We want a robot vacuum cleaner that sweeps, vacuums and mops, and finds its way with a laser scanner. It's for flats with hard floors, rugs and pets, where nobody wants to clean every day. It sits in the middle of the market, so cost matters, but it mustn't feel flimsy. Plan for 150,000 a year. We mould plastics and assemble small appliances on our own lines. Our toolroom builds straight-pull tools with plain slides, no lifters or collapsing cores, and the line needs every drive tested before it goes into the robot.

It has to pass under furniture with 110 mm free, turn on the spot between chair legs 400 mm apart, and weigh no more than 4 kg dry. I need 2,700 Pa of sealed suction, at least 0.25 m/s, and 1.5 hours at the full 50 W on our 14.4 V platform. It should cross 18 mm door sills, hold at least 0.25 L of dust and 0.2 L of water, and sweep right up to the skirting. Owners must be able to clear hair off the main brush without tools. It must not drive down stairs, and must stop when lifted. People will lean on it: allow 100 N down on the top and 60 N sideways on the scanner's housing. It also needs to pass IEC 60335.

It backs on to our existing emptying dock. The dock's two 24 V contacts are 158 mm apart and 21 mm above the floor. Its suction nozzle fits a port 26 mm wide and 16 mm high, centred 36 mm to the robot's left of the middle and 33 mm up.

## Design

I start with the energy, because the battery is the heaviest bought part. 50 W for 1.5 hours is 75 Wh, and at 14.4 V that is 5.2 Ah. Eight 18650 cells of 2.6 Ah, four in series and two in parallel, would hold just that when new and fall short with age. So the cells are of 3.35 Ah: 6.7 Ah x 14.4 V is 96 Wh, and still 77 Wh when a fifth is lost. They cost more and take longer to charge, but they are no larger, and the bought pack measures 136 x 38 x 38 mm. The fan may take 30 W. The drives and electronics share the rest.

**A round body, and what sits where**

A square body would clean corners better. But if it must turn inside a 400 mm circle with its wheels across the middle, its corners hold it to 400/√2 = 283 mm wide. A round body turns in its own outline. Everything fits in a body 348 mm wide that sweeps 352 as it turns. That leaves 24 mm a side between the chair legs and is 65 mm wider than the square one. A side brush deals with the edges: its 83 mm radius sweeps 15 mm beyond the body's right flank.

The dock fixes the rear, so the dust and water box goes there, with the emptying port in its own wall. A box lifted out of the top would need a large lid in the very skin that people lean on. I make it a drawer instead, and leave the top in one piece.

The battery could lie over the box. But the box's underside at 19.2 mm, plus 49.5 of box, 1.8 of lid and 38 of battery, comes to 108.5 mm before any cover, and a flatter box would cost filter area. So the battery goes ahead of the main roller, where it also balances the box. The main board lies above it, and the scanner's turret in the centre reaches 98 mm.

**Keeping the wheels on the ground**

The belly is 10 mm up, so an 18 mm sill will touch it, and fixed wheels would then hang. Each 70 mm wheel sits on an arm that swings 25 degrees about a pivot 60 mm ahead of the axle, which drops it 26 mm. A tension spring pulls at 13 N on a 44.5 mm lever: 13 x 44.5 / 60 is about 10 N at the tyre. I estimate 12 N of weight on each wheel, so on flat floor the arm rests on its upper stop and the robot keeps its height. At full drop the arm trips a switch, which is how the robot knows it has been lifted.

The motor rides on the arm with four spur stages, 62.5:1. Its 6,000 rpm becomes 96 rpm unloaded, and at 82 rpm the robot does 0.3 m/s. On a rug I allow 5.4 N of drag, or 2.7 N x 35 mm = 0.09 N m a wheel, against 0.15 N m rated. The peak of 0.6 N m is 17 N at the tyre, more than 12 N of load can grip, so grip sets the limit. That peak puts 0.6 / 0.0144 = 42 N on the last gear's teeth. Acetal and nylon gears alternate along the train, and the motor carries a brass pinion.

A 40-degree ramp under the bumper rises past 22 mm, so an 18 mm sill meets a slope. The caster's nose slopes too.

**Roller, suction and air**

The main roller turns at 1,100 rpm through two stages (7.8:1) and needs about 0.05 N m. It hangs in a carrier that floats 2 degrees down and 6.5 up, so it follows rugs by its own weight. A rubber bellows takes the air from this moving carrier to the box.

For hair, the guard unsnaps and the roller's free end swings down 12 degrees off a short tapered peg. A full-length square shaft would have to be drawn out sideways, into the wheel case.

The air passes a rubber inlet flap, the box and a pleated filter in the box's left wall, then runs under the fan and out through the left grille. Placed behind the box, the fan would be in the dock's way. The 52 mm impeller is ordered to reach 2,700 Pa sealed, at 23,000 rpm. The filter shows only 53 x 37 mm, about 20 cm²; its height is all that wall allows.

**Brush, mop and scanner**

The side brush turns at 180 rpm through 30:1, and its 0.03 N m is 0.36 N at the bristles' tips. The mop plate hinges on a snap-in holder, and two springs press its cloth on the floor. A small pump feeds four outlets. Two tail rollers, 0.5 mm off the floor, catch the rear when the tank is full and the mop is off.

The scanner's head runs on one thin 25 x 37 x 7 ball bearing and is belt-driven at 6:1 for six turns a second. Coils pass its power, so there are no slip rings to wear.

The turret cap stands on four posts across a 9 mm slot. If the two side posts take all 60 N, each sees 30 x 4.5 = 135 N mm on about 5.9 mm³, or 23 MPa, under half of the 50 MPa or so at which PC-ABS yields. But the posts' ends have no radii, and a sharp corner can double the stress there. The base below is ribbed on both faces and also rests on a pillar.

**Moulding and buying**

At this volume nearly all the structure is injection moulded. Chassis and bottom cover are flame-rated PC-ABS, because they enclose the battery. Top cover and bumper are PC-ABS, the top plate is PC, and gear cases and box are ABS. Most walls have 0.6 degrees of draft. With no lifters to hand, the snap hooks on guard and mop holder stand beside windows through which blades of the tool form the barbs. The turret's ring is wider than its cap, so that slot needs no slide at all.

Gaskets are die-cut foam. Motors, fan, pump, battery, sensors and optics are bought.

**Sensing and wiring**

The bumper gives 4 mm, and two sprung levers carry its movement to optical switches. Four sensors look down for stairs. Leads rise from keyed plugs on the board, and those for the rear run over the roller bay. There is slack at the arms and the carrier. Plugs alike in series and poles also share their pin-out, so a swapped lead does no electrical harm.

**Building and mending it**

Wheel modules, roller module, side brush drive, scanner and blower are each built and run on the bench. Sensors go into the chassis first, then the drives, the board and the scanner from above. The roller module enters from below. Top cover, bumper, battery, bottom cover, side brush and mop follow. The side brush comes off with one screw, and the battery is then behind six more.

**Against the brief**

- Height: met, 98 mm. Turning: met, the body sweeps 352 mm; the bristles bend.
- Mass: met on an estimate of 3.6 kg, to be weighed.
- Suction: missed so far. The fan is specified for 2,700 Pa, but leaks at the foam seals come off that. Before release it must be ordered for 2,700 Pa plus the loss that a test at the roller's mouth shows, which will cost some noise and power. The model doesn't have this stronger fan yet.
- Speed: met, 0.3 m/s.
- Run time at 50 W: met by calculation, to be confirmed by a test. A new pack lasts 96 / 50 = 1.9 hours, and one that has lost a fifth 77 / 50 = 1.5 hours.
- Sills: to be tested. The ramp is high enough, but the belly will ride on the edge while the arms push.
- Dust and water: met, about 0.3 L and 0.25 L.
- Skirting: met along the right side only, where the brush reaches 15 mm past the flank, so the software must keep walls on that side. Hair without tools: met.
- Stairs: to be tested. All four sensors sit ahead of the wheels, so the robot may back only over floor that it has just crossed. Lifting: to be tested.
- 100 N on top: to be tested. The top may bend 0.7 mm before its ribs rest on the box's lid. Whether it feels flimsy is to be judged on the same samples.
- 60 N on the turret: not shown yet. The posts' ends must be given radii, then the whole path is to be tested.
- Dock: met in size and place; emptying is to be tested. Contacts are 158 mm apart with their flats 17 to 25.5 mm up, and the port is 26 x 16 mm in the given place.
- IEC 60335: to be tested. Cost: not costed; parts and tools must be priced before release.

Some weak spots stay open. The small filter will clog sooner than a large one; if a dust test shows that it needs cleaning every day, it must become longer. The chassis' low rails, sensor frames, screw-head seats and some taller ribs, and the outsides of the roller carrier and the wheel arms, keep sharp corners, which concentrate stress; those that carry load need radii before the tools are cut. The wet cloth doesn't lift itself, so the owner must take the mop off before rugs are cleaned. The buyer has still to be asked whether that will do; if not, the mop needs a lift. While the mop is on, which a Hall switch in the chassis senses, the software, which is still to come, must keep the robot off rugs that the owner has marked on the map.

design.py (build123d, millimetres) builds the pieces and their assembly, and ends with product, the parts list, where each made piece names the folder of its shop programs. Its other words: bodies: what moves as one, the first standing still; joins: how the copies of a body hold; joints: a tree, each at 0 in the pose drawn; stops: copies that meet at the end of a range; couples: gears, screws, belts and cables; followers: pushed along until they touch; rolls: how it runs on the floor; springs: their two ends; cables: drawn only; order: each copy with the way it comes from, and how far; show: about six seconds of the product at work; along: threaded on before the wire is fixed; slings: cloth or cord fast to two bodies; limbs: a latch, tab or flap that bends as part of its piece; yearly: how many are made in a year; spec: the ratings, loads, sizes and flows of such a product; drives: what moves each axis. Part 1 of 4:

FILE: design.py
"""Round robot vacuum cleaner with mop and laser scanner. The front is -y, the robot's left is +x."""
import math

from build123d import *

DRAFT = 0.6  # of most moulded walls
SHUT_OFF = 3  # of the slots, notches and windows where the halves of a mould shut on each other
GATE_SINK = 0.6  # keeps a gate's scar, up to 0.5 high, below a face that rubs
CORNER, ROOT = 1, 0.7  # radii of the inside corners between walls, and at the roots of ribs and bosses
SIDES = (1, -1)  # left, right
PILOT, PASS, SINK, BOSS = 2.3, 3.3, 6.4, 6.6  # 2.9 screw for plastics: pilot, clearance, counterbore, boss
SMALL_PILOT, SMALL_PASS, SMALL_SINK, SMALL_BOSS = 1.7, 2.6, 4.6, 5.2  # the same for the 2.2 screw
TIGHT = 0.06  # steel pins and shafts in plastics

# Skin
SKIN_R, SKIN_FOOT_R, SKIN_TOP, FACET_Z = 173.6, 174.1, 74.2, 69.5
PLATE_R, PLATE_Z, TOP = 161, 76.5, 79
RIM_IN, RIM_OUT, RIM_Z, RIM_TOP = 160.3, 172, 73.3, 76.2
GAP_FRONT, GAP_REAR, GAP_SLANT = 3, 12, 28  # the gap's edges at the top plate, and their angle
STRIP_R, STRIP_Z, STRIP_H, STRIP_END = 176, 20.8, 7, 21
NOSE_SLOPE = 40  # of the ramp under the bumper, which lifts the robot on to a sill of 20
WINDOW_W, WINDOW_H, WINDOW_Z, WINDOW_BEVEL = 50, 20, 49, 25
EYE_ANGLE, EYE_W, EYE_H, EYE_Z = 13, 14, 31, 42  # side openings
GRILLE_Y, GRILLE_Z, GRILLE_PITCH, GRILLE_SLOT, GRILLE_RUN_OUT = (42, 106), 46.5, 6.5, 3, 6
BUTTON_Y, BUTTON_D, BUTTON_TRAVEL = (-78, -117), 19, 0.25
HEIGHT, TURRET_R, TURRET_HOLE, TURRET_SLOT, DISC_D, DISC_T = 98, 36, 78, (81, 90), 69, 0.5
BRUSH_AT, BRUSH_R, BRUSH_ANGLE = (-106.5, -94.5), 83, 163

# Chassis and covers
BUMP = 4  # the bumper's travel, and the offset of the chassis' front outline
FLOOR_Z, FLOOR_TOP, LEDGE_Z, DECK = 12, 15, 16.5, 19
FLAT_R, RAMP_R, FRONT_R, REAR_R, LEDGE_BEVEL = 144, 152, 165, 171.3, (1.5, 1.2)
COVER_Z, COVER_R, SHOULDER_Z, CLEARANCE = 74, 156, 71, 10
PLATE_GATE, COVER_GATE, RIM_GATE, CHASSIS_GATE = (0, 48), (0, 60), (0, RIM_IN + 4), (0, -60)  # what lies against a gate has a pocket for it
POSTS, POST_TOP = [(s * x, y) for x, y in ((56, -119), (76, 49), (74, 128)) for s in SIDES], 62
BOTTOM_SCREWS, BOTTOM_SEAT = [(s * x, y) for x, y in ((32, -122), (90, -62), (90, 46)) for s in SIDES], 12.6
WELL_X, WELL_Y, WELL_TOP = (-69.2, 83), (-107.5, -66.5), 52.1
BATTERY, BATTERY_Z, BATTERY_PAD = (136, 38, 38), 13.05, (30, 36, 1.5)  # a trade 4S2P pack of 18650 cells, with its sleeve and protection board
BATTERY_SOCKET = (77, sum(WELL_Y) / 2)
BAY_X, BAY_Y, BAY_MOUTH = 98.8, (-52, 36.5), 31.5
BOARD_Z, BOARD_T = 58.5, 1.6
PLUG_PITCH = {"PicoBlade": 1.25, "ZH": 1.5, "PH": 2, "EH": 2.5, "XH": 2.5, "VH": 3.96}
PLUG_H = {"PicoBlade": 5.7, "ZH": 5.6, "PH": 8, "EH": 8.1, "XH": 9.8}  # mated heights
BOARD_OUTLINE = [(-72, -65), (-72, -111), (-47, -111), (-47, -139), (47, -139), (47, -111), (72, -111), (72, -65)]
PLUGS = {  # x, y, turn, poles, series; only plugs with the same pin-out are alike in series and poles
    "right wheel": (-52, -69, 0, 7, "PH"), "pump": (-39, -69, 0, 2, "ZH"), "speaker": (-31, -69, 0, 2, "PicoBlade"), "scanner": (-17.5, -69, 0, 7, "ZH"),
    "mop sensor": (-4.5, -68.5, 0, 3, "PicoBlade"), "box sensor": (3, -68.5, 0, 3, "PicoBlade"), "contacts": (12, -69, 0, 2, "PH"), "roller": (21, -69, 0, 2, "EH"), "fan": (34, -69, 0, 4, "XH"),
    "left wheel": (52, -69, 0, 7, "PH"), "battery": (57, -88, 90, 3, "VH"), "side brush": (-68, -96, 90, 3, "PH"),
    "right side": (-68, -82, 90, 4, "PicoBlade"), "left side": (55, -107.5, 0, 4, "PicoBlade"), "dock": (16, -135.5, 0, 5, "PicoBlade"), "left rear": (66, -78.7, 0, 3, "PicoBlade"), "right rear": (-62.7, -82, 90, 3, "PicoBlade"),
    **{f"{hand} {name}": (s * 43.5, y, 90, 4, "PicoBlade") for s, hand in ((1, "left"), (-1, "right")) for name, y in (("side drop", -115), ("bumper", -124), ("front drop", -133))}}
BOARD_SCREWS = [(s * x, y) for x, y in ((66, -71), (66, -105), (14, -98)) for s in SIDES]
DROP_SENSORS, DROP_SIZE, DROP_EAR = [(s * x, y, 90 + s * (a - 90)) for x, y, a in ((47, -140.5, 18), (127, -73, 180)) for s in SIDES], (18, 10, 10), 13.5
SIDE_SENSOR_R, SIDE_SENSOR_Z, SIDE_SENSOR_EAR = 160, 39.5, 11
RECEIVER_SCREWS, RECEIVER_Z = [(s * 12, -146) for s in SIDES], 42
REAR_EYE_AT, REAR_EYE_Z, REAR_EYE_D, REAR_EYE_SCREW = (76.5, 144), 52, 8, (92, 133)  # two receivers that guide it backward on to the dock
CONTACT_ANGLES, CONTACT_R, CONTACT_Z, TAG_T, TAG_EYE = (63, 117), 163, 27, 0.3, 10.5
CONTACT_W, CONTACT_T, CONTACT_HEEL, CONTACT_REACH, CONTACT_DROP, CONTACT_BEND = 12, 0.5, 5, 10.6, 10, 1.5
SPEAKER_ANGLE, SPEAKER_R, SPEAKER_Z = 154, 160, 45
PUMP_AT, PUMP_EAR, PUMP_Z = (-101, 104), 14, 27
COUPLING_AT, COUPLING_Z = (-53, 41), 27
PIPE_Y, PIPE_X, PIPE_D, PIPE_WALL, OUTLETS = 62, (-72, 56), 3, 0.5, {-51: 1.0, -17: 0.8, 17: 0.8, 51: 1.0}  # the 2.5 x 4 hose is pushed over its end
HALL_BOX, HALL_MOP = (22, 104.5), (-22, 96)
LEAD_WAY = (101, 108)  # for the Hall sensors' leads, through wall and rails
TAIL_AT, TAIL_D, TAIL_W, TAIL_Z = (100, 48), 9, 6.6, 5  # two rollers that carry the tail when the tank is full
TAIL_GAP, CASTER_GAP = 7.5, 17.8  # between the cheeks of a tail roller and of the caster
SMALL_PIN = (2, 12)  # the tail rollers' axles, and the mop's hinge pins

# Mop
MOP_Y, MOP_R, MOP_Z, MOP_T, MOP_BEND, MOP_RAMP, MOP_TOE = 56, 164, 3, 2, 68.3, 28, 59
MOP_HINGE, MOP_HINGE_X, MOP_DROP, MOP_RISE = (72, 7.3), 72, 2.5, 4  # y, z; degrees below and above level
MOP_HOOKS = [(s * x, y, way) for x, y, way in ((53, 68, -1), (32, 135, 1)) for s in SIDES]  # the edge that each barb catches on, and the way it points along y
HOOK_W, HOOK_T, HOOK_BARB, HOOK_BRIDGE = 8, 1.5, 0.6, 32
MOP_CUPS, CUP_D, CUP_ROOF = [(s * 30, 117) for s in SIDES], 9.4, 17

# Bumper and caster
BUMPER_Z, BUMPER_IN, BUMPER_FLANGE_R, KEEPER_Z, KEEPER_R = 19.2, 171.1, 167.5, 14.2, 160
KEEPER_SCREW_R, KEEPER_ANGLES, KEEPER_SEAT, PEG_AT = 168, (-3, -38, -74, -106, -142, -177), 17.9, (157, -15)
TAB_ANGLES, TAB_LAP = (-15, -62, -118, -165), 4
BUMPER_PLAY = [(0, 0), (2.4, 2.4), (1, BUMP), (-1, BUMP), (-2.4, 2.4)]  # the corners of the V in which it floats, back and to either side
LEVER_AT, LEVER_Z, LEVER_NOSE, LEVER_SEAT, LEVER_SPRING = (28, -146), 37, (38, -9.3), (20, 1), 17.5
FORK_SWITCH_AT, FORK_SWITCH_Z = (64, -127), 32
CASTER_Y, CASTER_TRAIL, CASTER_D, CASTER_W, CASTER_WELL, CASTER_ROOF, CASTER_AXLE = -132, 6, 18, 16.8, 41, 28.1, (3, 26)
FORK_OUT, FORK_IN = [(6.5, 12, 4.5), (0, 18.9, 15), (0, 19, 20)], [(6, 10.8, 6.3), (0, 17.1, 15.9), (0, 17.2, 20)]  # circles of the bowl: y, radius, z
STEM_D, STEM_L, STEM_HEAD, STEM_Z = 4, 16, (7, 1.5), 36.6

# Gearboxes. Their frame: the motor seats on z = 0, its shaft points to +z.
CASE_FLOOR, CASE_RIM, CASE_TOP, CASE_WALL = 2.5, 13.5, 16, 1.8
LAYER_A, LAYER_B = (3, 7.5), (7.9, 12.9)
PIN_D, SHAFT_D, TIP_D, BUSH_D, BUSH_L, BUSH_PROUD = 2, 4, 3.86, 8, 3, 1.5
BUSH_Z = (CASE_FLOOR - BUSH_L, LAYER_B[1] + 0.15)
STAGE_1, STAGE_2, STAGE_3, STAGE_4 = (0.5, 10, 28), (0.6, 13, 37), (0.8, 12, 34), (0.8, 13, 36)  # module, teeth of pinion and wheel
BRUSH_1, BRUSH_2 = (0.5, 10, 52), (0.5, 10, 58)
SHIFT, BACKLASH = {10: 0.4, 12: 0.3, 13: 0.3}, 0.16  # in modules
PINION_Z, BOND_GAP, MOTOR_SEAT = (3.6, 7.5), 0.02, 1.3
LONG_SHAFT, SHORT_SHAFT, HUB_GRIP, PEG_L, PEG_BORE, PEG_SQUARE, PEG_FLANK, PEG_TAPER = 34.5, 25, 15, 10.2, 5.2, 7, 2.3, 14
MOTOR_370 = dict(d=24.4, body=30.8, cap=4, tabs=2.5, shaft=2, reach=8, boss=6.4, boss_h=1.5, screws=8.5, thread=2.5)
MOTOR_385 = dict(d=27.7, body=37.8, cap=5.5, tabs=5, shaft=2.3, reach=12, boss=10, boss_h=2, screws=8, thread=2.5)
MOTOR_300 = dict(d=24.4, body=12.3, cap=2.5, tabs=2.5, shaft=2, reach=8, boss=6, boss_h=1.2, screws=8.5, thread=2)


def centres(stage):
    return stage[0] * (stage[1] + stage[2]) / 2


def ratio(*stages):
    return math.prod(-wheel / pinion for _, pinion, wheel in stages)


def polar(r, angle, about=(0, 0)):
    return about[0] + r * math.cos(math.radians(angle)), about[1] + r * math.sin(math.radians(angle))


# Wheel modules
TRACK, WHEEL_D, WHEEL_W, HUB_R, TREAD, LUGS = 235, 70, 18, 30.6, 1.8, 22
HUB_FLOOR = 2.7 - WHEEL_W / 2
WHEEL_TRAIN = (STAGE_1, STAGE_2, STAGE_3, STAGE_4)
WHEEL_AXES = [(sum(map(centres, WHEEL_TRAIN[:k])), 0) for k in range(5)]
ARM_X, ARM_SLOPE, ARM_DROP, ARM_L = 128, 10, 25, WHEEL_AXES[-1][0]
WHEEL_MOTOR = polar(ARM_L, 180 - ARM_SLOPE, (0, WHEEL_D / 2))  # y, z
PIVOT, EAR, EAR_R, PIVOT_HOLE = (-60, 24.5), (-62, 69), 4, 4.1  # y, z
ARM_LUGS = [(4, 15.9), (33, -18.1), (80, 8)]
CASE_X, CASE_Y, CASE_ROOF, HUMP_TOP = (104.3, 149.8), (-39.5, 40.4), 61, 73.5
ARM_PIN, HOOK_SEAT = 48, (5.3, 12.7)  # the spring hooks on a headed pin, between its boss and its head
CHEEK, PIVOT_ENDS = 3.8, (-20.9, 17.6)  # the pivot's outer cheek, and its tube in the arm's frame
WHEEL_SCREWS = [(111, 44.5), (141, 44.5), (153.8, 10)]
BLOCK_SCREW, BLOCK_T, BLOCK_PEG = (104.1, -68.5), 5.5, (104.1, -58.5)
SPRING_X, WHEEL_SPRING, LIFT_SWITCH_AT = 137, 84, (117, -34.9, 62.8)

# Roller module
ROLLER_Y, ROLLER_D, ROLLER_X, ROLLER_SLOPE = 4, 40, (-89, 74.5), 48
SINKAGE, FLOAT, BITE = 2, 6.5, 0.5  # degrees that the carrier floats down and up; how far its weight presses the bristles into the floor
ROLLER_TRAIN = (STAGE_3, STAGE_4)
ROLLER_AXES = [(sum(map(centres, ROLLER_TRAIN[:k])), 0) for k in range(3)]
ROLLER_MOTOR = polar(ROLLER_AXES[-1][0], 180 - ROLLER_SLOPE, (ROLLER_Y, ROLLER_D / 2))
ROLLER_LUGS, ROLLER_MOUNTS, MOUNT_H = [(-15, -5.3), (31, 19.1), (21, -18.6)], [(8, -19.4), (15, 20.2)], 6.5
CARRIER_X, CARRIER_Z, CARRIER_PIVOT, CARRIER_STOP, DOWEL_END = (-94, 80), 7, (-46, 22), (30.5, 20), 103.5
ROLLER_TILT = 12  # its cap end is swung down so far to take it off its peg
TUNNEL_R, TUNNEL_WALL, GUARD_Z, GUARD_CATCH, GUARD_HOOKS = 21.5, 2.1, 4, 17, (-55, 45)
CARRIER_PIN_L, CARRIER_GATE = (24, 12), (GUARD_HOOKS[1], ROLLER_Y + TUNNEL_R + TUNNEL_WALL)
MOUTH_W, MOUTH_H, MOUTH_Z, MOUTH_END = 48, 15.5, 37.75, 32.8
FRAME_X, FRAME_Y, FRAME_TOP, FRAME_FOOT = 34.5, (42.25, 44.25), 54, (20, 52, FLOOR_Z + 1.2)
INLET_GASKET, INLET_GASKET_T = ((MOUTH_W + 10, MOUTH_H + 10, 6), (MOUTH_W, MOUTH_H, 3)), 4.5

# Side brush drive
BRUSH_TRAIN = (BRUSH_1, BRUSH_2)
BRUSH_AXES = [(0, 0), (0, -centres(BRUSH_1)), (-centres(BRUSH_2), -centres(BRUSH_1))]
BRUSH_MOTOR = (BRUSH_AT[0] + centres(BRUSH_2), BRUSH_AT[1] - centres(BRUSH_1))
BRUSH_LUGS, BRUSH_MOUNTS = [(9.5, -31), (-17.5, 7.5)], [(12.5, 13), (-2, -36)]
BRUSH_ARM_Z, BRUSH_ARM_R, BRUSH_PEG_Z, BRUSH_SEAT, FELT_D, FELT_T = (3, 6.5), 38, 16.5, 2, 11, 1.2

# Scanner
SCANNER_Z, SCANNER_T, BEARING_6805 = 62, 2, (25, 37, 7)
SCANNER_SCREWS = [(s * 40, y) for y in (-59, 41.5) for s in SIDES]
TURRET_EARS = (30, 150, 270)
TURRET_SCREWS, TURRET_EAR_Z = [polar(43, a) for a in TURRET_EARS], 71.5
BELT_Z, BELT_D, DRUM_R, PULLEY_R, BELT_CENTRES = 69, 1.5, 31, 4.5, 52
HEAD_FLOOR, HEAD_TOP, BEAM_Z = 74, 94, 86
PULLEY_Z, PULLEY_D = (66.2, 71.2), 12
SCAN_TEETH, TOOTH, INDEX_TOOTH = 15, 12, 6  # degrees
BASE_RING, BASE_RIB, BASE_RIB_Z, BASE_REST = 34.4, 2, (57.4, 67.7), (0, -56.5)  # the base's ribs, and the pillar under its front ear
COIL_DRIVER, PHOTODIODE_D = (14, 12, 1), 5

# Box and fan
BOX_X, BOX_Y, BOX_R, BOX_Z, BOX_RIM, BOX_WALL, BOX_CORNER = 61.2, 47, 172, 19.2, 68.7, 1.8, 1.6
DIVIDER = ((-35, BOX_Y), (13.9, 153))  # leaves 0.3 litres for dust and 0.25 for water
FILTER_Y, FILTER_Z, FILTER_T, FILTER_FACE, PLEATS = (58, 116), (21.5, 63.5), 18, 60.8, 22
INLET_FLAP, INLET_FLAP_Z, INLET_FLAP_T = (51, 24, 2), 40, 0.8  # width, height, corner
LATCH_W, LATCH_Y, LATCH_Z, LATCH_TRAVEL, LATCH_LIP = 26, 154, (38, 50), 3, 3
PORT_X, PORT_Z, FILLER_AT, FILLER_TAB = (23, 49), (25, 41), (-34, 128), 14
FAN_AT, FAN_Z, DUCT_X, DUCT_Y, DUCT_DECK = (111.5, 83), 33.5, (63.7, 76.5), (55.5, 118.5), 31
DUCT_CORNERS = [((DUCT_X[0] + 5, DUCT_Y[0] + 5), 5), (FAN_AT, 27), ((DUCT_X[0] + 5, DUCT_Y[1] - 5), 5)]
DUCT_SCREWS, DUCT_SEAL_W, DUCT_SEAL_T, DUCT_GROOVE = [(140.5, 66), (99.5, 117)], 3, 1.5, 1
FAN_SCREWS, FAN_MOUNT, FAN_MOUNT_T, FAN_STANDOFF, FAN_INLET = [polar(19.5, a, FAN_AT) for a in (60, 180, 300)], 51, 3, 5.6, 27
GASKET_OUT, GASKET_IN, GASKET_T = (62, 46, 4), (52, 36, 3), 4  # width, height, corner


# ---------------------------------------------------------------- sketches and features

def polygon(points, r=0):
    face = Face(Wire.make_polygon([(x, y, 0) for x, y in points]))
    return face.fillet_2d(r, face.vertices()) if r else face


def rect(x0, x1, y0, y1, r=0):
    (x0, x1), (y0, y1) = sorted((x0, x1)), sorted((y0, y1))
    return polygon([(x0, y0), (x1, y0), (x1, y1), (x0, y1)], r)


def oblong(x, y, w, h, r=0):
    return rect(x - w / 2, x + w / 2, y - h / 2, y + h / 2, r)


def disc(at, d):
    return Face(Wire.make_circle(d / 2, Plane((*at, 0))))


def discs(places, d):
    return [disc(at, d) for at in places]


def outline(points):
    """A closed outline of straight lines; a point in a list of its own is the middle of an arc, and a third number is a corner's radius."""
    corners = [p for p in points if len(p) == 3]
    edges, points = [], [p[:2] for p in (*points, points[0])]
    for k, (a, b) in enumerate(zip(points, points[1:])):
        if isinstance(b, list):
            edges.append(Edge.make_three_point_arc(a, b[0], points[k + 2]))
        elif not isinstance(a, list):
            edges.append(Edge.make_line(a, b))
    face = Face(Wire(edges))
    for x, y, r in corners:
        face = face.fillet_2d(r, [face.vertices().sort_by_distance((x, y, 0))[0]])
    return face


def softened(face, r):
    """The face with all its sharp corners rounded."""
    edges = face.outer_wire().order_edges()
    sharp = [b @ 0 for a, b in zip(edges[-1:] + edges, edges) if (a % 1).get_angle(b % 0) > 1]
    return face.fillet_2d(r, [face.vertices().sort_by_distance(p)[0] for p in sharp])


def hull(*circles):
    """The belt line round circles (centre, radius) that are listed anticlockwise."""
    ways = [math.degrees(math.atan2(b[1] - a[1], b[0] - a[0]) - math.acos((r - s) / math.dist(a, b))) for (a, r), (b, s) in zip(circles, circles[1:] + circles[:1])]
    points = []
    for (at, r), come, go in zip(circles, ways[-1:] + ways, ways):
        points += [polar(r, come, at), [polar(r, come + (go - come) % 360 / 2, at)], polar(r, go, at)]
    return outline(points)


def sector(r0, r1, a0, a1, about=(0, 0)):
    mid = (a0 + a1) / 2
    return outline([polar(r0, a0, about), polar(r1, a0, about), [polar(r1, mid, about)], polar(r1, a1, about), polar(r0, a1, about), [polar(r0, mid, about)]])


def grown(face, by):
    return Face(face.outer_wire().offset_2d(by, kind=Kind.INTERSECTION))


def turned(face, angle, at=(0, 0)):
    return face.rotate(Axis.Z, angle).translate((*at, 0))


def prism(sketch, z0, z1, draft=DRAFT, on=Plane.XY, r=0):
    """The sketch at z0 of the plane, extruded to z1 and narrowing on the way; r rounds the edges of that end."""
    way = math.copysign(1, z1 - z0)
    solid = Solid.extrude(sketch.face().translate((0, 0, z0)), (0, 0, z1 - z0))
    if draft:
        walls = [f for f in solid.faces() if abs(f.normal_at().Z) < 0.5]
        solid = solid.draft(walls, Plane((0, 0, z0), z_dir=(0, 0, way)), draft)
    if r:
        solid = solid.fillet(r, at_level(solid, z1))
    return solid.transform_shape(on.reverse_transform)


def at_level(shape, z):
    """Its edges that lie flat at that height."""
    return shape.edges().filter_by(lambda edge: all(abs((edge @ t).Z - z) < 1e-4 for t in (0, 0.4, 1)))


def roots(part, low=-math.inf, high=math.inf):
    """The edges in which the last feature meets the piece, between two heights."""
    return part.edges(Select.NEW).filter_by(lambda edge: all(low - 0.01 < (edge @ t).Z < high + 0.01 for t in (0, 0.5, 1)))


def pad(sketches, z0, z1, draft=DRAFT, on=Plane.XY, mode=Mode.ADD, r=0):
    add([prism(s, z0, z1, draft, on, r) for s in (sketches if isinstance(sketches, list) else [sketches])], mode=mode)


def pocket(sketches, z0, z1, draft=DRAFT, on=Plane.XY, r=0):
    pad(sketches, z0, z1, draft, on, Mode.SUBTRACT, r)


def holes(places, d, z0, z1, on=Plane.XY):
    pad(discs(places, d), z0, z1, 0, on, Mode.SUBTRACT)


def pilots(places, d, mouth, end):
    """Cored holes for screws that form their own thread."""
    pocket(discs(places, d), mouth, end)


def upright(features, z0, mode=Mode.ADD):
    """Walls, ribs or bosses, each (sketches, top), that stand on one level."""
    add([prism(s, z0, top) for sketches, top in features for s in sketches], mode=mode)


def drill(table):
    """Plain holes, each row (places, diameter, from, to)."""
    add([prism(disc(at, d), z0, z1, 0) for places, d, z0, z1 in table for at in places], mode=Mode.SUBTRACT)


def lathe(profile, at=(0, 0), start=0, end=360):
    """The (r, z) profile revolved about the upright through a point."""
    return Solid.revolve(outline(profile).rotate(Axis.X, 90), end - start, Axis.Z).rotate(Axis.Z, start).translate((*at, 0))


def spin(profile, places=((0, 0),), start=0, end=360, mode=Mode.ADD):
    add([lathe(profile, at, start, end) for at in places], mode=mode)


def lean(height, angle=DRAFT):
    return height * math.tan(math.radians(angle))


def both(points):
    return [(s * x, y) for x, y in points for s in SIDES]


def across(side):
    """The plane whose normal points to that side; its x is the product's y on the left, and -y on the right."""
    return Plane((0, 0, 0), (0, side, 0), (side, 0, 0))


FORWARD = Plane.XZ  # normal -y; x, z
REARWARD = Plane((0, 0, 0), (-1, 0, 0), (0, 1, 0))  # normal +y; -x, z


def gear_outline(module, teeth, shift, addendum=1.0):
    """Involute teeth of 20 degrees, one of them on +x."""
    alpha, pitch = math.radians(20), module * teeth / 2
    base, root, tip = pitch * math.cos(alpha), pitch + module * (shift - 1.25), pitch + module * (shift + addendum)
    involute = lambda a: math.tan(a) - a
    thick = (math.pi / 2 + 2 * shift * math.tan(alpha) - BACKLASH / 2) / teeth + involute(alpha)
    half = lambda r: math.degrees(thick - involute(math.acos(min(base / r, 1))))
    foot = base if base > root + 0.1 else root
    mid, points = (foot + tip) / 2, []
    for a in (k * 360 / teeth for k in range(teeth)):
        tooth = [polar(foot, a - half(foot)), [polar(mid, a - half(mid))], polar(tip, a - half(tip)), polar(tip, a + half(tip)), [polar(mid, a + half(mid))], polar(foot, a + half(foot))]
        points += [polar(root, a - half(root)), *tooth, polar(root, a + half(root))] if foot > root else tooth
    return outline(points)


# ---------------------------------------------------------------- skin

def beyond_gap(y, way):
    """All that lies ahead of (way -1) or behind (way 1) one edge of the bumper gaps."""
    far = y + lean(200 - PLATE_R, GAP_SLANT)
    near = y - lean(PLATE_R - 150, GAP_SLANT)
    return polygon([(-200, far), (-150, near), (150, near), (200, far), (200, way * 200), (-200, way * 200)])


def make_top_plate():
    with BuildPart() as plate:
        pad(disc((0, 0), 2 * PLATE_R), PLATE_Z, TOP, 1)
        holes([(0, 0)], TURRET_HOLE, PLATE_Z, TOP)
        holes([(0, y) for y in BUTTON_Y], BUTTON_D + 1, PLATE_Z, TOP)
        chamfer(plate.faces().sort_by(Axis.Z)[-1].edges(), 0.4)
        holes([COVER_GATE], 7, PLATE_Z, PLATE_Z + 0.5)
    return plate.part


RIM_CROWN = [(RIM_OUT, RIM_Z), (RIM_OUT, SKIN_TOP), [(168, 75.6)], (163, RIM_TOP), (RIM_IN, RIM_TOP), (RIM_IN, RIM_Z)]


def make_rear_rim():
    with BuildPart() as rim:
        spin(RIM_CROWN, start=-5, end=185)
        pocket(beyond_gap(GAP_REAR, -1), RIM_Z, TOP, 0)
    return rim.part


def make_front_rim():
    tongue = BUMPER_IN + lean(RIM_Z - BUMPER_Z) - 0.05
    with BuildPart() as rim:
        spin([*RIM_CROWN, (tongue - 1.5, RIM_Z), (tongue - 1.45, RIM_Z - 3), (tongue - 0.03, RIM_Z - 3), (tongue, RIM_Z)], start=170, end=370)
        pocket(beyond_gap(GAP_FRONT, 1), RIM_TOP + 0.1, 60, DRAFT)
    return rim.part


def nose(z):
    """The radius of the ramp that runs under retaining strip, bumper and rubber strip."""
    return SKIN_FOOT_R - (STRIP_Z - z) / lean(1, NOSE_SLOPE)


def swept(at, r):
    """The room that a peg or boss of the bumper needs in all its play."""
    return hull(*(((at[0] + x, at[1] + y), r) for x, y in BUMPER_PLAY))


SKIN_EDGE = [(SKIN_R, FACET_Z), (SKIN_R - 0.35, SKIN_TOP - 0.3), (SKIN_R - 0.6, SKIN_TOP), (RIM_OUT + 0.1, SKIN_TOP), (RIM_OUT + 0.08, RIM_Z)]  # a facet under the rim
KEEPER_SCREWS = [polar(KEEPER_SCREW_R, a) for a in KEEPER_ANGLES]
DISH_CENTRE = (0, BUMP)


def front_opening():
    flare = 2 * lean(SKIN_FOOT_R + 1 - BUMPER_IN, WINDOW_BEVEL)
    return prism(oblong(0, WINDOW_Z, WINDOW_W + flare, WINDOW_H + flare, (WINDOW_H + flare) / 2 - 0.5), SKIN_FOOT_R + 1, 167, WINDOW_BEVEL, FORWARD)


def side_opening(side):
    return prism(oblong(-side * polar(SKIN_R, EYE_ANGLE)[1], EYE_Z, EYE_W + 0.4, EYE_H + 0.4, 4), SKIN_R, 162, 2, across(side))


def make_bumper():
    inner = BUMPER_IN + lean(RIM_Z - BUMPER_Z)
    with BuildPart() as bumper:
        spin([(BUMPER_FLANGE_R, BUMPER_Z), (nose(BUMPER_Z), BUMPER_Z), (SKIN_FOOT_R, STRIP_Z), *SKIN_EDGE, (inner, RIM_Z), (BUMPER_IN, BUMPER_Z + 2), (BUMPER_FLANGE_R, BUMPER_Z + 2)], start=170, end=370)
        pad([sector(FRONT_R - TAB_LAP, 180, a - 1.6, a + 1.6, DISH_CENTRE) & disc((0, 0), 2 * BUMPER_IN - 2) for a in TAB_ANGLES], BUMPER_Z, BUMPER_Z + 2, 0)  # ride on the chassis' ledge
        pad(sector(FRONT_R + 0.1, BUMPER_IN - 1, -111, -69), BUMPER_Z, BUMPER_Z + 2, 0)  # meets the chassis in a knock
        pad([hull((at, SMALL_BOSS / 2 + 0.1), (polar(BUMPER_IN, a), 1.5)) for at, a in zip(KEEPER_SCREWS, KEEPER_ANGLES)], BUMPER_Z + 1, BUMPER_Z + 7.5)
        pad(discs(KEEPER_SCREWS, SMALL_BOSS + 0.3), BUMPER_Z, BUMPER_Z + 2, 0)
        holes(KEEPER_SCREWS, SMALL_PILOT, BUMPER_Z, BUMPER_Z + 6.2)
        pocket(beyond_gap(GAP_FRONT, 1), SKIN_TOP + 0.1, BUMPER_Z - 1)
        add([front_opening(), *map(side_opening, SIDES)], mode=Mode.SUBTRACT)
    return bumper.part


def make_window():
    """Infrared-clear pane, bonded behind the bumper's front opening."""
    wall = lambda z: BUMPER_IN + lean(z - BUMPER_Z - 2) * (RIM_Z - BUMPER_Z) / (RIM_Z - BUMPER_Z - 2) - 0.02
    with BuildPart() as pane:
        spin([(wall(30) - 1.5, 30), (wall(30), 30), (wall(68), 68), (wall(68) - 1.5, 68)], start=250, end=290)
        pad(oblong(0, WINDOW_Z, WINDOW_W + 9, WINDOW_H + 9, 8), 150, 180, 0, FORWARD, Mode.INTERSECT)
    return pane.part


STRIP_CREST = STRIP_Z + lean(STRIP_R - SKIN_FOOT_R, NOSE_SLOPE)


def make_rubber_strip():
    wall = lambda z: SKIN_FOOT_R - (SKIN_FOOT_R - SKIN_R) * (z - STRIP_Z) / (FACET_Z - STRIP_Z) + 0.02
    top = STRIP_Z + STRIP_H
    with BuildPart() as strip:
        spin([(wall(STRIP_Z), STRIP_Z), (STRIP_R, STRIP_CREST), (STRIP_R - 0.1, top - 1.2), [(STRIP_R - 0.45, top - 0.35)], (STRIP_R - 1.2, top), (wall(top), top)], start=180 + STRIP_END, end=360 - STRIP_END)
    return strip.part


def make_retaining_strip():
    """Hooks under the chassis' ledge; its two pegs float in V slots there, whose points centre the bumper."""
    under, wall = LEDGE_Z - 0.3, 2.8
    with BuildPart() as strip:
        spin([(150, KEEPER_Z), (180, KEEPER_Z), (180, BUMPER_Z), (nose(BUMPER_Z) - wall, BUMPER_Z), (nose(under) - wall, under, CORNER), (150, under)], start=179.2, end=360.8)
        pocket([disc(DISH_CENTRE, 2 * KEEPER_R), *(turned(oblong(0, 0, DROP_SIZE[0] + 6, 19, 2), a, (x, y)) for x, y, a in DROP_SENSORS[:2])], KEEPER_Z, under, 0)  # notched at the drop sensors
        pad(discs(KEEPER_SCREWS, SINK + 0.2), under, BUMPER_Z, 0)
        pad([oblong(x + math.copysign(1.5, x), y, 10, 10, 3) for x, y in both([PEG_AT])], KEEPER_Z, under, 0)
        spin([(0, under), (2, under), (2, DECK - 0.2), (1.6, DECK + 0.2), (0, DECK + 0.2)], both([PEG_AT]))
        spin([(nose(KEEPER_Z), KEEPER_Z), (181, KEEPER_Z), (181, BUMPER_Z), (nose(BUMPER_Z), BUMPER_Z)], start=170, end=370, mode=Mode.SUBTRACT)
        pocket(discs(KEEPER_SCREWS, SMALL_SINK + 0.1), KEEPER_Z, KEEPER_SEAT, 1)
        holes(KEEPER_SCREWS, SMALL_PASS, KEEPER_SEAT, BUMPER_Z)
    return strip.part


def grille(side):
    """What the side core cuts: a shallow oblong recess with three slots, which run out in blind grooves."""
    middle, length = side * sum(GRILLE_Y) / 2, GRILLE_Y[1] - GRILLE_Y[0]
    cut = lambda face, depth, draft=0: prism(face, SKIN_R + 2, 120, draft, across(side)) - prism(disc((0, 0), 2 * (SKIN_FOOT_R - depth)), STRIP_Z, FACET_Z)
    slots = [cut(oblong(middle, GRILLE_Z + k * GRILLE_PITCH, length + 2 * more, GRILLE_SLOT, 1.2), depth) for k in (-1, 0, 1) for more, depth in ((0, 4), (GRILLE_RUN_OUT, 1.2))]
    return cut(oblong(middle, GRILLE_Z, length + 22, 23, 11), 0.6, 1).fuse(*slots)


def rear_eyes():
    return [prism(disc((x, REAR_EYE_Z), REAR_EYE_D), y + 4, SKIN_R + 2, -DRAFT, REARWARD) for x, y in both([REAR_EYE_AT])]


def cover_openings(top=TOP):
    """What is open from below in the top cover: the bumper's half, the box's mouth and two notches for the contacts."""
    front = prism(beyond_gap(GAP_REAR + 0.6, -1), LEDGE_Z - 1, top) - prism(disc((0, 0), 2 * COVER_R), 0, TOP + 1, 0)
    mouth = prism(rect(-BOX_X - 1.1, BOX_X + 1.1, 140, 200), LEDGE_Z - 1, SHOULDER_Z)
    notches = [prism(turned(oblong(SKIN_R, 0, 14, CONTACT_W + 2.6), a), LEDGE_Z - 1, CONTACT_Z + 1.2, SHUT_OFF) for a in CONTACT_ANGLES]
    return [front, mouth, *notches]


def make_top_cover():
    """The deck under the top plate, and the rear half of the shell."""
    with BuildPart() as cover:
        spin([(0, COVER_Z), (157.4, COVER_Z), (157.5, SHOULDER_Z), (171.1, SHOULDER_Z, CORNER), (171.7, LEDGE_Z), (SKIN_FOOT_R + 0.1, LEDGE_Z), *SKIN_EDGE,
              (RIM_IN - 0.2, RIM_Z), (RIM_IN - 0.3, PLATE_Z), (0, PLATE_Z)], start=-90, end=270)
        add(cover_openings(), mode=Mode.SUBTRACT)
        pad(discs(POSTS, BOSS + 0.3), COVER_Z + 1, POST_TOP)
        fillet(roots(cover), ROOT)
        pad([*(turned(rect(52, 158, -0.8, 0.8), a) for a in (35, 55, 75, 105, 125, 145)), *(sector(r - 0.8, r + 0.8, 35, 145) for r in (53, 100, 128))], COVER_Z, SHOULDER_Z + 0.2, 0)  # ribs
        pad([oblong(x, y - 1.8, 8, 1.7) for x, y in both([LIFT_SWITCH_AT[:2]])], COVER_Z, LIFT_SWITCH_AT[2] + 6)  # keep the lift switches on their pegs
        pilots(POSTS, PILOT + 0.1, POST_TOP, COVER_Z)
        holes([(0, 0)], TURRET_HOLE, COVER_Z, PLATE_Z)
        holes(TURRET_SCREWS, 5.4, COVER_Z, PLATE_Z)
        drill([([PLATE_GATE], 6.5, COVER_Z, PLATE_Z), ([RIM_GATE], 5.5, RIM_Z - 0.5, RIM_Z)])
        holes([(0, y) for y in BUTTON_Y], BUTTON_D + 0.5, COVER_Z, PLATE_Z)
        pocket([disc((0, y), BUTTON_D + 2.1) for y in BUTTON_Y], COVER_Z, COVER_Z + 1, 45)  # leads the buttons in
        add([*map(grille, SIDES), *rear_eyes()], mode=Mode.SUBTRACT)
    return cover.part


def make_button():
    """Its hollow stem sits over the switch's plunger; the flange keeps it in."""
    r, seat, flange = BUTTON_D / 2, BOARD_Z + BOARD_T + 5, COVER_Z - 0.4
    with BuildPart() as button:
        spin([(0, TOP), (r - 0.45, TOP), (r - 0.05, TOP - 0.4), (r, flange), (r + 2, flange), (r + 2, flange - 1.4), (r - 1.4, flange - 1.4), (r - 1.5, TOP - 1.6), (2.8, TOP - 1.6),
              (2.65, seat - 1), (1.78, seat - 1), (1.78, seat), (1.3, seat), (1.15, TOP - 1.6), (0, TOP - 1.6)])
    return button.part


def make_turret_cap():
    """A cap on four posts over a ring that is wider than the cap, so that the mould needs no slides."""
    low, high = TURRET_SLOT
    with BuildPart() as cap:
        spin([(0, HEIGHT - DISC_T), (DISC_D / 2 + 0.1, HEIGHT - DISC_T), (DISC_D / 2 + 0.1, HEIGHT), (TURRET_R - 0.7, HEIGHT), (TURRET_R - 0.1, HEIGHT - 0.6), (TURRET_R, high), (TURRET_R - 1.9, high), (TURRET_R - 2, HEIGHT - 2.3, CORNER), (0, HEIGHT - 2.3)])
        spin([(TURRET_R + 0.7, TURRET_EAR_Z), (TURRET_R + 2.4, TURRET_EAR_Z), (TURRET_R + 2.3, low - 1), (TURRET_R + 1.8, low - 0.5), (TURRET_R + 0.6, low - 0.5)])
        post = prism(polygon([(TURRET_R - 2.35, low - 4), (TURRET_R + 1.6, low - 4), (TURRET_R + 1.6, low - 0.5), (TURRET_R + 0.65, low), (TURRET_R + 0.02, high), (TURRET_R - 0.4, high + 0.5), (TURRET_R - 1, HEIGHT - 2), (TURRET_R - 2.55, HEIGHT - 2)][::-1]), -2, 2, 0, FORWARD)
        post &= prism(rect(TURRET_R - 5, TURRET_R + 5, -1.95, 1.95), HEIGHT - 1, low - 5)
        add([post.rotate(Axis.Z, a) for a in range(0, 360, 90)])
        pad([turned(rect(TURRET_R + 1.2, 46.2, -3.6, 3.6, 1), a) for a in TURRET_EARS], TURRET_EAR_Z, TURRET_EAR_Z + 2, 0)
        holes(TURRET_SCREWS, SMALL_PASS, TURRET_EAR_Z, TURRET_EAR_Z + 2)
    return cap.part


def make_turret_disc():
    with BuildPart() as skin:
        Cylinder(DISC_D / 2, DISC_T, align=(Align.CENTER, Align.CENTER, Align.MIN))
    return skin.part


def make_brush_tuft():
    """A bundle of nylon bristles that slopes down from its arm, as the floor bends it."""
    rows = [(BRUSH_ARM_R - 8, 3.6, 3.9, 5.6), (BRUSH_ARM_R + 1, 3.6, 3.9, 5.6), (54, 8.5, 0.6, 2.6), (62, 10.5, 0, 1.6), (BRUSH_R, 16, 0, 1.1)]  # radius, width, underside, top
    with BuildPart() as tuft:
        add(Solid.make_loft([(Plane.YZ.offset(r) * rect(-w / 2, w / 2, z0, z1)).outer_wire() for r, w, z0, z1 in rows], ruled=True))
        pocket([polygon([(50, k * 1.0), (BRUSH_R + 1, k * 2.32 - 0.2), (BRUSH_R + 1, k * 2.32 + 0.2)]) for k in (-2.5, -1.5, -0.5, 0.5, 1.5, 2.5)], 0, 7, 0)
    return tuft.part


def peg_tip(across):
    """A drive peg's square: a short flank that drives, and a taper, off which the roller can be tilted."""
    waist = across - 2 * lean(PEG_FLANK, 1)
    return [prism(oblong(0, 0, across, across, 0.8), PEG_BORE, PEG_BORE + PEG_FLANK, 1), prism(oblong(0, 0, waist, waist, 0.8 - lean(PEG_FLANK, 1)), PEG_BORE + PEG_FLANK, PEG_L, PEG_TAPER)]


def make_side_brush_hub():
    low, high = BRUSH_ARM_Z
    seat = BRUSH_PEG_Z - PEG_L
    with BuildPart() as hub:
        spin([(0, low), (13, low), (12.9, high), [(10.5, 9.6)], (6.2, 11.2), (0, 11.2)])
        pad([turned(polygon([(8, -4), (BRUSH_ARM_R, -2.9), (BRUSH_ARM_R, 2.9), (8, 4)]), a) for a in (0, 120, 240)], low, high, 1)
        pocket([sector(6.8, 10.6, a + 22, a + 98) for a in (0, 120, 240)], low, 7.2, 2)
        add([solid.moved(Pos(0, 0, BRUSH_PEG_Z) * OVER) for solid in peg_tip(PEG_SQUARE + 0.2)], mode=Mode.SUBTRACT)
        holes([(0, 0)], SMALL_SINK + 0.4, low, seat - BRUSH_SEAT)
        holes([(0, 0)], SMALL_PASS, low, seat)
        pocket([turned(rect(BRUSH_ARM_R - 8, BRUSH_ARM_R + 1, -1.8, 1.8), a) for a in (0, 120, 240)], 3.9, 5.6, 0)  # the tufts are moulded in
    return hub.part


# ---------------------------------------------------------------- chassis and what it carries

BRUSH_SCREWS = [(BRUSH_MOTOR[0] + x, BRUSH_MOTOR[1] - y) for x, y in BRUSH_MOUNTS]
SUNK_SCREWS = [*both([*WHEEL_SCREWS, BLOCK_SCREW]), *DUCT_SCREWS, *BRUSH_SCREWS]  # from below, their heads on LEDGE_Z
SIDE_SENSOR_SCREWS = both([polar(SIDE_SENSOR_EAR, 90 - EYE_ANGLE, polar(SIDE_SENSOR_R - 2, -EYE_ANGLE))])
DROP_SCREWS = [polar(DROP_EAR, a, (x, y)) for x, y, a in DROP_SENSORS]
PUMP_SCREWS = [(PUMP_AT[0] + s * PUMP_EAR, PUMP_AT[1]) for s in SIDES]
CONTACT_SCREWS = [polar(CONTACT_R, a) for a in CONTACT_ANGLES]
CORED_POSTS = [*((at, SCANNER_Z) for at in SCANNER_SCREWS), *((at, REAR_EYE_Z - 1) for at in both([REAR_EYE_SCREW]))]  # place, top
COLLARS = [*((at, BOSS / 2 + 0.1, 90, 240) for at in both(WHEEL_SCREWS[:2])), (BRUSH_SCREWS[1], 3.55, 98, 170),  # locate the modules by their bosses: place, radius, bearing, span
           *((at, BOSS / 2 + 0.1, math.degrees(math.atan2(at[1] - FAN_AT[1], at[0] - FAN_AT[0])), 200) for at in DUCT_SCREWS)]
STOP_FALL, STOP_RISE = ((CARRIER_STOP[0] - CARRIER_PIVOT[0]) * math.sin(math.radians(a)) for a in (SINKAGE, FLOAT))


def under_dish(up=0.0):
    """The room under the chassis' floor, ramp and ledge."""
    return lathe([(0, -30), (260, -30), (260, LEDGE_Z + up), (RAMP_R, LEDGE_Z + up), (FLAT_R, FLOOR_Z + up), (0, FLOOR_Z + up)], DISH_CENTRE, -90, 270)


def duct_plan(inset=0.0):
    return hull(*((at, r - inset) for at, r in DUCT_CORNERS))


def dowel_slot(side, y, width, top):
    return prism(oblong(side * (BAY_X + 2.6), y, 8.4, width + 2 * lean(top - 11, SHUT_OFF)), 11, top, SHUT_OFF)


def chassis_openings():
    """The wells and windows that the mould forms from below."""
    wheels = [prism(rect(s * 107, s * 147.3, -54.5, 37.8, 2), FLOOR_Z - 0.5, DECK + 0.01, 2) for s in SIDES]
    slots = [dowel_slot(s, *slot) for s in SIDES for slot in ((CARRIER_PIVOT[0], 4.1, CARRIER_PIVOT[1] + 2.1), (CARRIER_STOP[0], 5.2, CARRIER_STOP[1] + STOP_RISE + 2.06))]
    battery = prism(rect(*WELL_X, *WELL_Y, 3), FLOOR_Z - 0.5, WELL_TOP, r=CORNER)
    caster = prism(disc((0, CASTER_Y), CASTER_WELL), FLOOR_Z - 0.5, CASTER_ROOF, 1, r=CORNER)
    posts = [prism(disc(at, 8.2), FLOOR_Z - 0.5, POST_TOP - 2.4) for at in POSTS]
    sunk = [prism(disc(at, SINK + 0.2), FLOOR_Z - 0.5, LEDGE_Z, 1) for at in SUNK_SCREWS]
    drops = [prism(turned(oblong(0, 0, DROP_SIZE[0] - 2.4, DROP_SIZE[1] - 2.4, 1), a, (x, y)), FLOOR_Z - 0.5, DECK, 2) for x, y, a in DROP_SENSORS]
    brush = prism(disc(BRUSH_AT, 15), FLOOR_Z - 0.5, DECK - 2, 2)
    foot = prism(rect(-FRAME_FOOT[0] - 0.3, FRAME_FOOT[0] + 0.3, BOX_Y, FRAME_FOOT[1] + 0.3), FLOOR_Z - 0.5, FRAME_FOOT[2] + 0.1, 2)
    return [*wheels, *slots, battery, caster, *posts, *sunk, *drops, brush, foot]

def make_chassis():
    root, tall = FLOOR_TOP - 1, SHOULDER_Z - 0.4
    bay_in, bay_out, wall_x = BAY_X + 0.5, BAY_X + 3.3, BOX_X + 0.3
    spring_x, spring_y = LEVER_AT[0] + LEVER_SEAT[0], LEVER_AT[1] + LEVER_SEAT[1] + LEVER_SPRING
    lone_bosses = [(SIDE_SENSOR_SCREWS, SIDE_SENSOR_Z - 1), (PUMP_SCREWS, PUMP_Z - 1), (CONTACT_SCREWS, CONTACT_Z)]  # places, top
    nose_bosses = [(both([FORK_SWITCH_AT]), FORK_SWITCH_Z), (DROP_SCREWS, DECK + DROP_SIZE[2] - 2)]
    front_wall = lambda back, *spans: [sector(FRONT_R - back - 2.7, FRONT_R - back, a, b, DISH_CENTRE) for a, b in spans]
    rear_wall = lambda *spans: [sector(REAR_R - 2.9, REAR_R - 0.2, a, b) for a, b in spans]
    well_y, bevel_r = sum(WELL_Y) / 2, FRONT_R - LEDGE_BEVEL[0]
    dish = lathe([(0, FLOOR_Z), (bevel_r, FLOOR_Z), (bevel_r, LEDGE_Z), (FRONT_R, LEDGE_Z + LEDGE_BEVEL[1]), (FRONT_R, DECK), (RAMP_R - 0.6, DECK), (FLAT_R - 0.6, FLOOR_TOP, 4), (0, FLOOR_TOP)], DISH_CENTRE, -90, 270)
    elbow = outline([(BAY_MOUTH + 1, BOX_Y - 2.6), (wall_x + 2.8, BOX_Y - 2.6), (wall_x + 2.8, DUCT_Y[0] - 1), (wall_x, DUCT_Y[0] - 1), (wall_x, BOX_Y - 0.05, CORNER), (BAY_MOUTH + 1, BOX_Y - 0.05)])
    with BuildPart() as chassis:
        # battery well, roller bay, box bay, posts and the walls behind the bumper; the webs between them and the caster well
        upright([([rect(WELL_X[0] - 2.8, WELL_X[1] + 2.8, WELL_Y[0] - 2.8, WELL_Y[1] + 2.8, 5)], WELL_TOP + 2.5),
                 ([rect(-bay_out + 1, bay_out - 1, BAY_Y[0] - 3, BAY_Y[0] - 0.7), rect(-BAY_MOUTH - 12, -82, BAY_Y[1] + 0.5, BAY_Y[1] + 2.8)], 23),
                 ([rect(-84, 84, BAY_Y[0] - 3.3, BAY_Y[0] - 0.5), rect(SCANNER_SCREWS[2][0], 82, BAY_Y[1] + 0.5, BAY_Y[1] + 3.2), *(rect(s * bay_in, s * bay_out, -36, BAY_Y[1] + 2.5) for s in SIDES)], 57),
                 ([rect(s * (bay_in + 0.1), s * (bay_out - 0.1), BAY_Y[0] - 2.5, -33) for s in SIDES], 29),
                 ([elbow, rect(-BAY_MOUTH - 1, COUPLING_AT[0] + 5.5, BOX_Y - 2.6, BOX_Y - 0.05)], 60),
                 ([rect(wall_x, wall_x + 2.8, *span) for span in ((BOX_Y - 2.6, DUCT_Y[0] - 1), (DUCT_Y[1] + 1, 157))], tall),
                 ([rect(-wall_x, -wall_x - 2.8, *span) for span in ((BOX_Y, PIPE_Y - 4), (PIPE_Y + 4, LEAD_WAY[0]), (LEAD_WAY[1], 157))], tall),
                 (discs(POSTS, 12.4), POST_TOP), *(([disc(at, 9.4)], top) for at, top in CORED_POSTS[2:]),
                 ([softened(wall, CORNER) for wall in front_wall(3.3, (-1, 10), (170, 181), (-57, -35))], tall)], root)
        upright([([rect(x - 1.1, x + 1.1, WELL_Y[1] + 1, BAY_Y[0] - 1.5) for x in (-62, -20, 0, 20, 62)], 48), ([disc((0, CASTER_Y), CASTER_WELL + 4.8)], CASTER_ROOF + 2.5),
                 ([turned(rect(r, 160.5, -1.1, 1.1), a, DISH_CENTRE) for r, a in ((135, -55), (125, -49), (112, -43))], 42)], root)
        fillet(roots(chassis).filter_by(lambda edge: edge.bounding_box().size.Z > 1), 1.3)

        # low ribs, bosses
        upright([([rect(-155, -wall_x - 1, 53.5, 55.7), rect(-126, -123.8, 54, 107), rect(-75.1, -72.9, 72, 123)], 24),
                 *((discs(places, BOSS + 0.3), top) for places, top in lone_bosses)], root)

        # floor and ledge, with a radius at the root of all that stands on them
        add(dish + prism(sector(160, REAR_R, 6.5, 173.5), FLOOR_Z, DECK, 0))
        fillet(roots(chassis), CORNER)

        # outer walls: low behind the grilles and under the bumper's levers
        for walls in ([(rear_wall((13, 44), (136, 167)), GRILLE_Z - 13), (rear_wall((43, 59), (121, 137)), tall)], [(front_wall(0.1, (-102, -78)), 29)]):
            upright(walls, DECK - 1)
            fillet(roots(chassis, DECK, DECK).filter_by(GeomType.CIRCLE).group_by(SortBy.RADIUS)[0], ROOT)

        # rails under the box
        rails = [rect(x - 1, x + 1, *span) for x in (-44, 0, 44) for span in ((BOX_Y + 2, PIPE_Y - PIPE_D / 2 - 0.02), (PIPE_Y + PIPE_D / 2 + 0.02, LEAD_WAY[0]), (LEAD_WAY[1], 154))]
        upright([(rails, DECK), ([rect(-wall_x - 1, wall_x + 1, y - 1, y + 1) for y in (74, 86, 128, 140)], DECK - 0.5)], root)

        # seats of the modules and sensors
        upright([([turned(rect(REAR_R - 2, CONTACT_R + CONTACT_REACH - CONTACT_T - 0.1, -5, 5), a) for a in CONTACT_ANGLES], CONTACT_Z - 3)], LEDGE_Z)  # back the contacts
        upright([([rect(0.4 - BOX_X, -wall_x - 1, y - 1.5, y + 1.5) for y in (54, 96, 150)], 66),  # hold the box against the duct's gasket
                 ([rect(s * (FRAME_X - 2.5), s * (FRAME_X + 2.5), FRAME_Y[0] - 2.4, FRAME_Y[0] - 0.05) for s in SIDES], FRAME_TOP), ([rect(CASE_X[1] + 0.6, 164, 39.5, 42.2)], 60),
                 ([*(rect(s * (CASE_X[0] + 0.2), s * CASE_X[1], -57, CASE_Y[1], 3) for s in SIDES), *discs(SUNK_SCREWS, 10.4), *discs(both([BLOCK_PEG]), 7), disc(BRUSH_AT, 18.6), duct_plan(-1.2) - duct_plan(DUCT_SEAL_W + 1.2)], DECK),
                 ([turned(oblong(0, 0, DROP_SIZE[0] + 3.6, DROP_SIZE[1] + 3.6, 1.5), a, (x, y)) for x, y, a in DROP_SENSORS], DECK + 3),
                 ([turned(rect(SPEAKER_R, SPEAKER_R + 2.6, -17, 17), SPEAKER_ANGLE)], SPEAKER_Z + 8),
                 ([turned(rect(SPEAKER_R - 6, SPEAKER_R + 1, y - 1, y + 1), SPEAKER_ANGLE) for y in (-6, 6)], SPEAKER_Z - 13.1),
                 ([oblong(s * spring_x, spring_y + 0.95, 11, 2.4) for s in SIDES], LEVER_Z + 5),
                 ([oblong(s * spring_x + x, spring_y - 0.8, 1.9, 4.4) for s in SIDES for x in (-3.9, 3.9)], LEVER_Z + 4),
                 ([oblong(s * spring_x, spring_y - 0.8, 1.9, 4.4) for s in SIDES], LEVER_Z - 2.9),
                 ([rect(x - 3.7, x + 3.7, WELL_Y[1] + 1.5, BAY_Y[0] - 1.5) for x, _ in SCANNER_SCREWS[:2]], WELL_TOP + 2.2)], root)

        # braced posts and short bosses
        upright([*(([disc(at, 9.4)], top) for at, top in CORED_POSTS[:2]), ([oblong(*BASE_REST, 3, 6.2)], SCANNER_Z), (discs(BOTTOM_SCREWS, 14), BOTTOM_SEAT + 4.4), (discs(BOTTOM_SCREWS, BOSS), BOTTOM_SEAT + 12),
                 (discs(both([LEVER_AT]), 8.6), LEVER_Z - 3.1), ([disc(COUPLING_AT, 7.6)], COUPLING_Z - 3.5), *((discs(places, BOSS + 0.3), top) for places, top in nose_bosses)], root)
        upright([(discs(BOARD_SCREWS, BOSS), BOARD_Z)], WELL_TOP + 1)
        fillet(roots(chassis), ROOT)
        upright([([disc((0, CASTER_Y), 8.6)], STEM_Z - 0.2)], CASTER_ROOF + 1)
        fillet(roots(chassis), CORNER)
        upright([(discs(RECEIVER_SCREWS, BOSS), RECEIVER_Z)], CASTER_ROOF + 1)

        for at, r, way, span in COLLARS:
            spin([(r, DECK), (5.1, DECK), (5.05, DECK + 1.8), (r + 0.5, DECK + 1.8), (r, DECK + 1.2)], [at], way - span / 2, way + span / 2)

        add([under_dish(), *chassis_openings()], mode=Mode.SUBTRACT)
        pad([oblong(BATTERY[0] / 2 + 1.9, well_y + s * (BATTERY[1] / 2 - 3), 2.2, 12) for s in SIDES], WELL_TOP + 0.5, FLOOR_Z + 2)  # these and the next ribs locate the battery
        fillet(roots(chassis, FLOOR_Z + 2) - at_level(chassis, FLOOR_Z + 2), ROOT)
        pad([oblong(x, well_y + s * (BATTERY[1] / 2 + 1.9), 2, 3) for x in (-30, 30) for s in SIDES], WELL_TOP + 0.5, FLOOR_Z + 2)
        notch = outline([(-11, SPEAKER_Z - 1), [(0, SPEAKER_Z - 11.5)], (11, SPEAKER_Z - 1), (11.5, SPEAKER_Z + 9), (-11.5, SPEAKER_Z + 9)])
        add([prism(sketch, z0, z1, 0) for sketches, z0, z1 in (
            ([rect(-BAY_X, BAY_X, *BAY_Y, 1), rect(-BAY_MOUTH, BAY_MOUTH, BAY_Y[1] - 1, BOX_Y + 1.95), rect(-FRAME_X - 0.3, FRAME_X + 0.3, FRAME_Y[0] - 0.06, BOX_Y - 2.58),
              *(rect(x - HOOK_W / 2 - 0.3, x + HOOK_W / 2 + 0.3, y, y - 3 * way) for x, y, way in MOP_HOOKS)], FLOOR_Z, FLOOR_TOP + CORNER),
            ([turned(oblong(0, 0, DROP_SIZE[0] + 0.3, DROP_SIZE[1] + 0.3, 0.5), a, (x, y)) for x, y, a in DROP_SENSORS], DECK, DECK + 3),
            ([duct_plan(-0.1) - duct_plan(DUCT_SEAL_W + 0.1)], DECK - DUCT_GROOVE, DECK),
            ([*(swept(at, 2.05) for at in both([PEG_AT])), *(swept(at, SINK / 2 + 0.4) for at in KEEPER_SCREWS)], LEDGE_Z, DECK),
            ([turned(oblong(2, 0, 9, 5, 2), -131, (BRUSH_MOTOR[0] + BRUSH_LUGS[1][0], BRUSH_MOTOR[1] - BRUSH_LUGS[1][1]))], LEDGE_Z, DECK),  # clears a screw's head
            ([rect(PIPE_X[0] - 14, PIPE_X[0] + 7, PIPE_Y - 3, PIPE_Y + 3, 2)], FLOOR_TOP - 1.2, FLOOR_TOP),  # room for the hose
            ([oblong(*BATTERY_SOCKET, 9, 12, 0.5)], WELL_TOP, WELL_TOP + 2.5)) for sketch in sketches]
            + [prism(notch, SPEAKER_R - 0.5, SPEAKER_R + 3, 0, Plane.YZ.rotated((0, 0, SPEAKER_ANGLE)))] + [prism(disc(at, 5.6), FLOOR_Z, top - 10.5) for at, top in CORED_POSTS], mode=Mode.SUBTRACT)
        drill([(BOTTOM_SCREWS, 10.4, FLOOR_Z, BOTTOM_SEAT + 2), (BOTTOM_SCREWS, PILOT, FLOOR_Z, BOTTOM_SEAT + 10.6), (POSTS, PASS, POST_TOP - 3, POST_TOP), (SUNK_SCREWS, PASS, LEDGE_Z - 1, DECK),
               *(([at], PILOT, top - 8.6, top) for at, top in CORED_POSTS), (BOARD_SCREWS, PILOT, WELL_TOP + 0.6, BOARD_Z), (RECEIVER_SCREWS, PILOT, CASTER_ROOF + 2, RECEIVER_Z),
               (both([LEVER_AT]), STEM_D - 0.03, DECK, LEVER_Z), ([(0, CASTER_Y)], STEM_D + 0.2, CASTER_ROOF, STEM_Z),
               ([COUPLING_AT], 4.1, FLOOR_TOP, COUPLING_Z), ([(x, PIPE_Y) for x in OUTLETS], 3, FLOOR_Z, FLOOR_TOP), (MOP_CUPS, CUP_D + 0.3, FLOOR_Z, FLOOR_TOP),
               (both([BLOCK_PEG]), 3.1, DECK - 3, DECK), ([BRUSH_AT], BUSH_D + 4.2, DECK - 2, DECK)])
        add([prism(disc(at, PILOT + 0.1), top, min(DECK - 1.2, top - 9)) for places, top in lone_bosses + nose_bosses for at in places], mode=Mode.SUBTRACT)
    return chassis.part
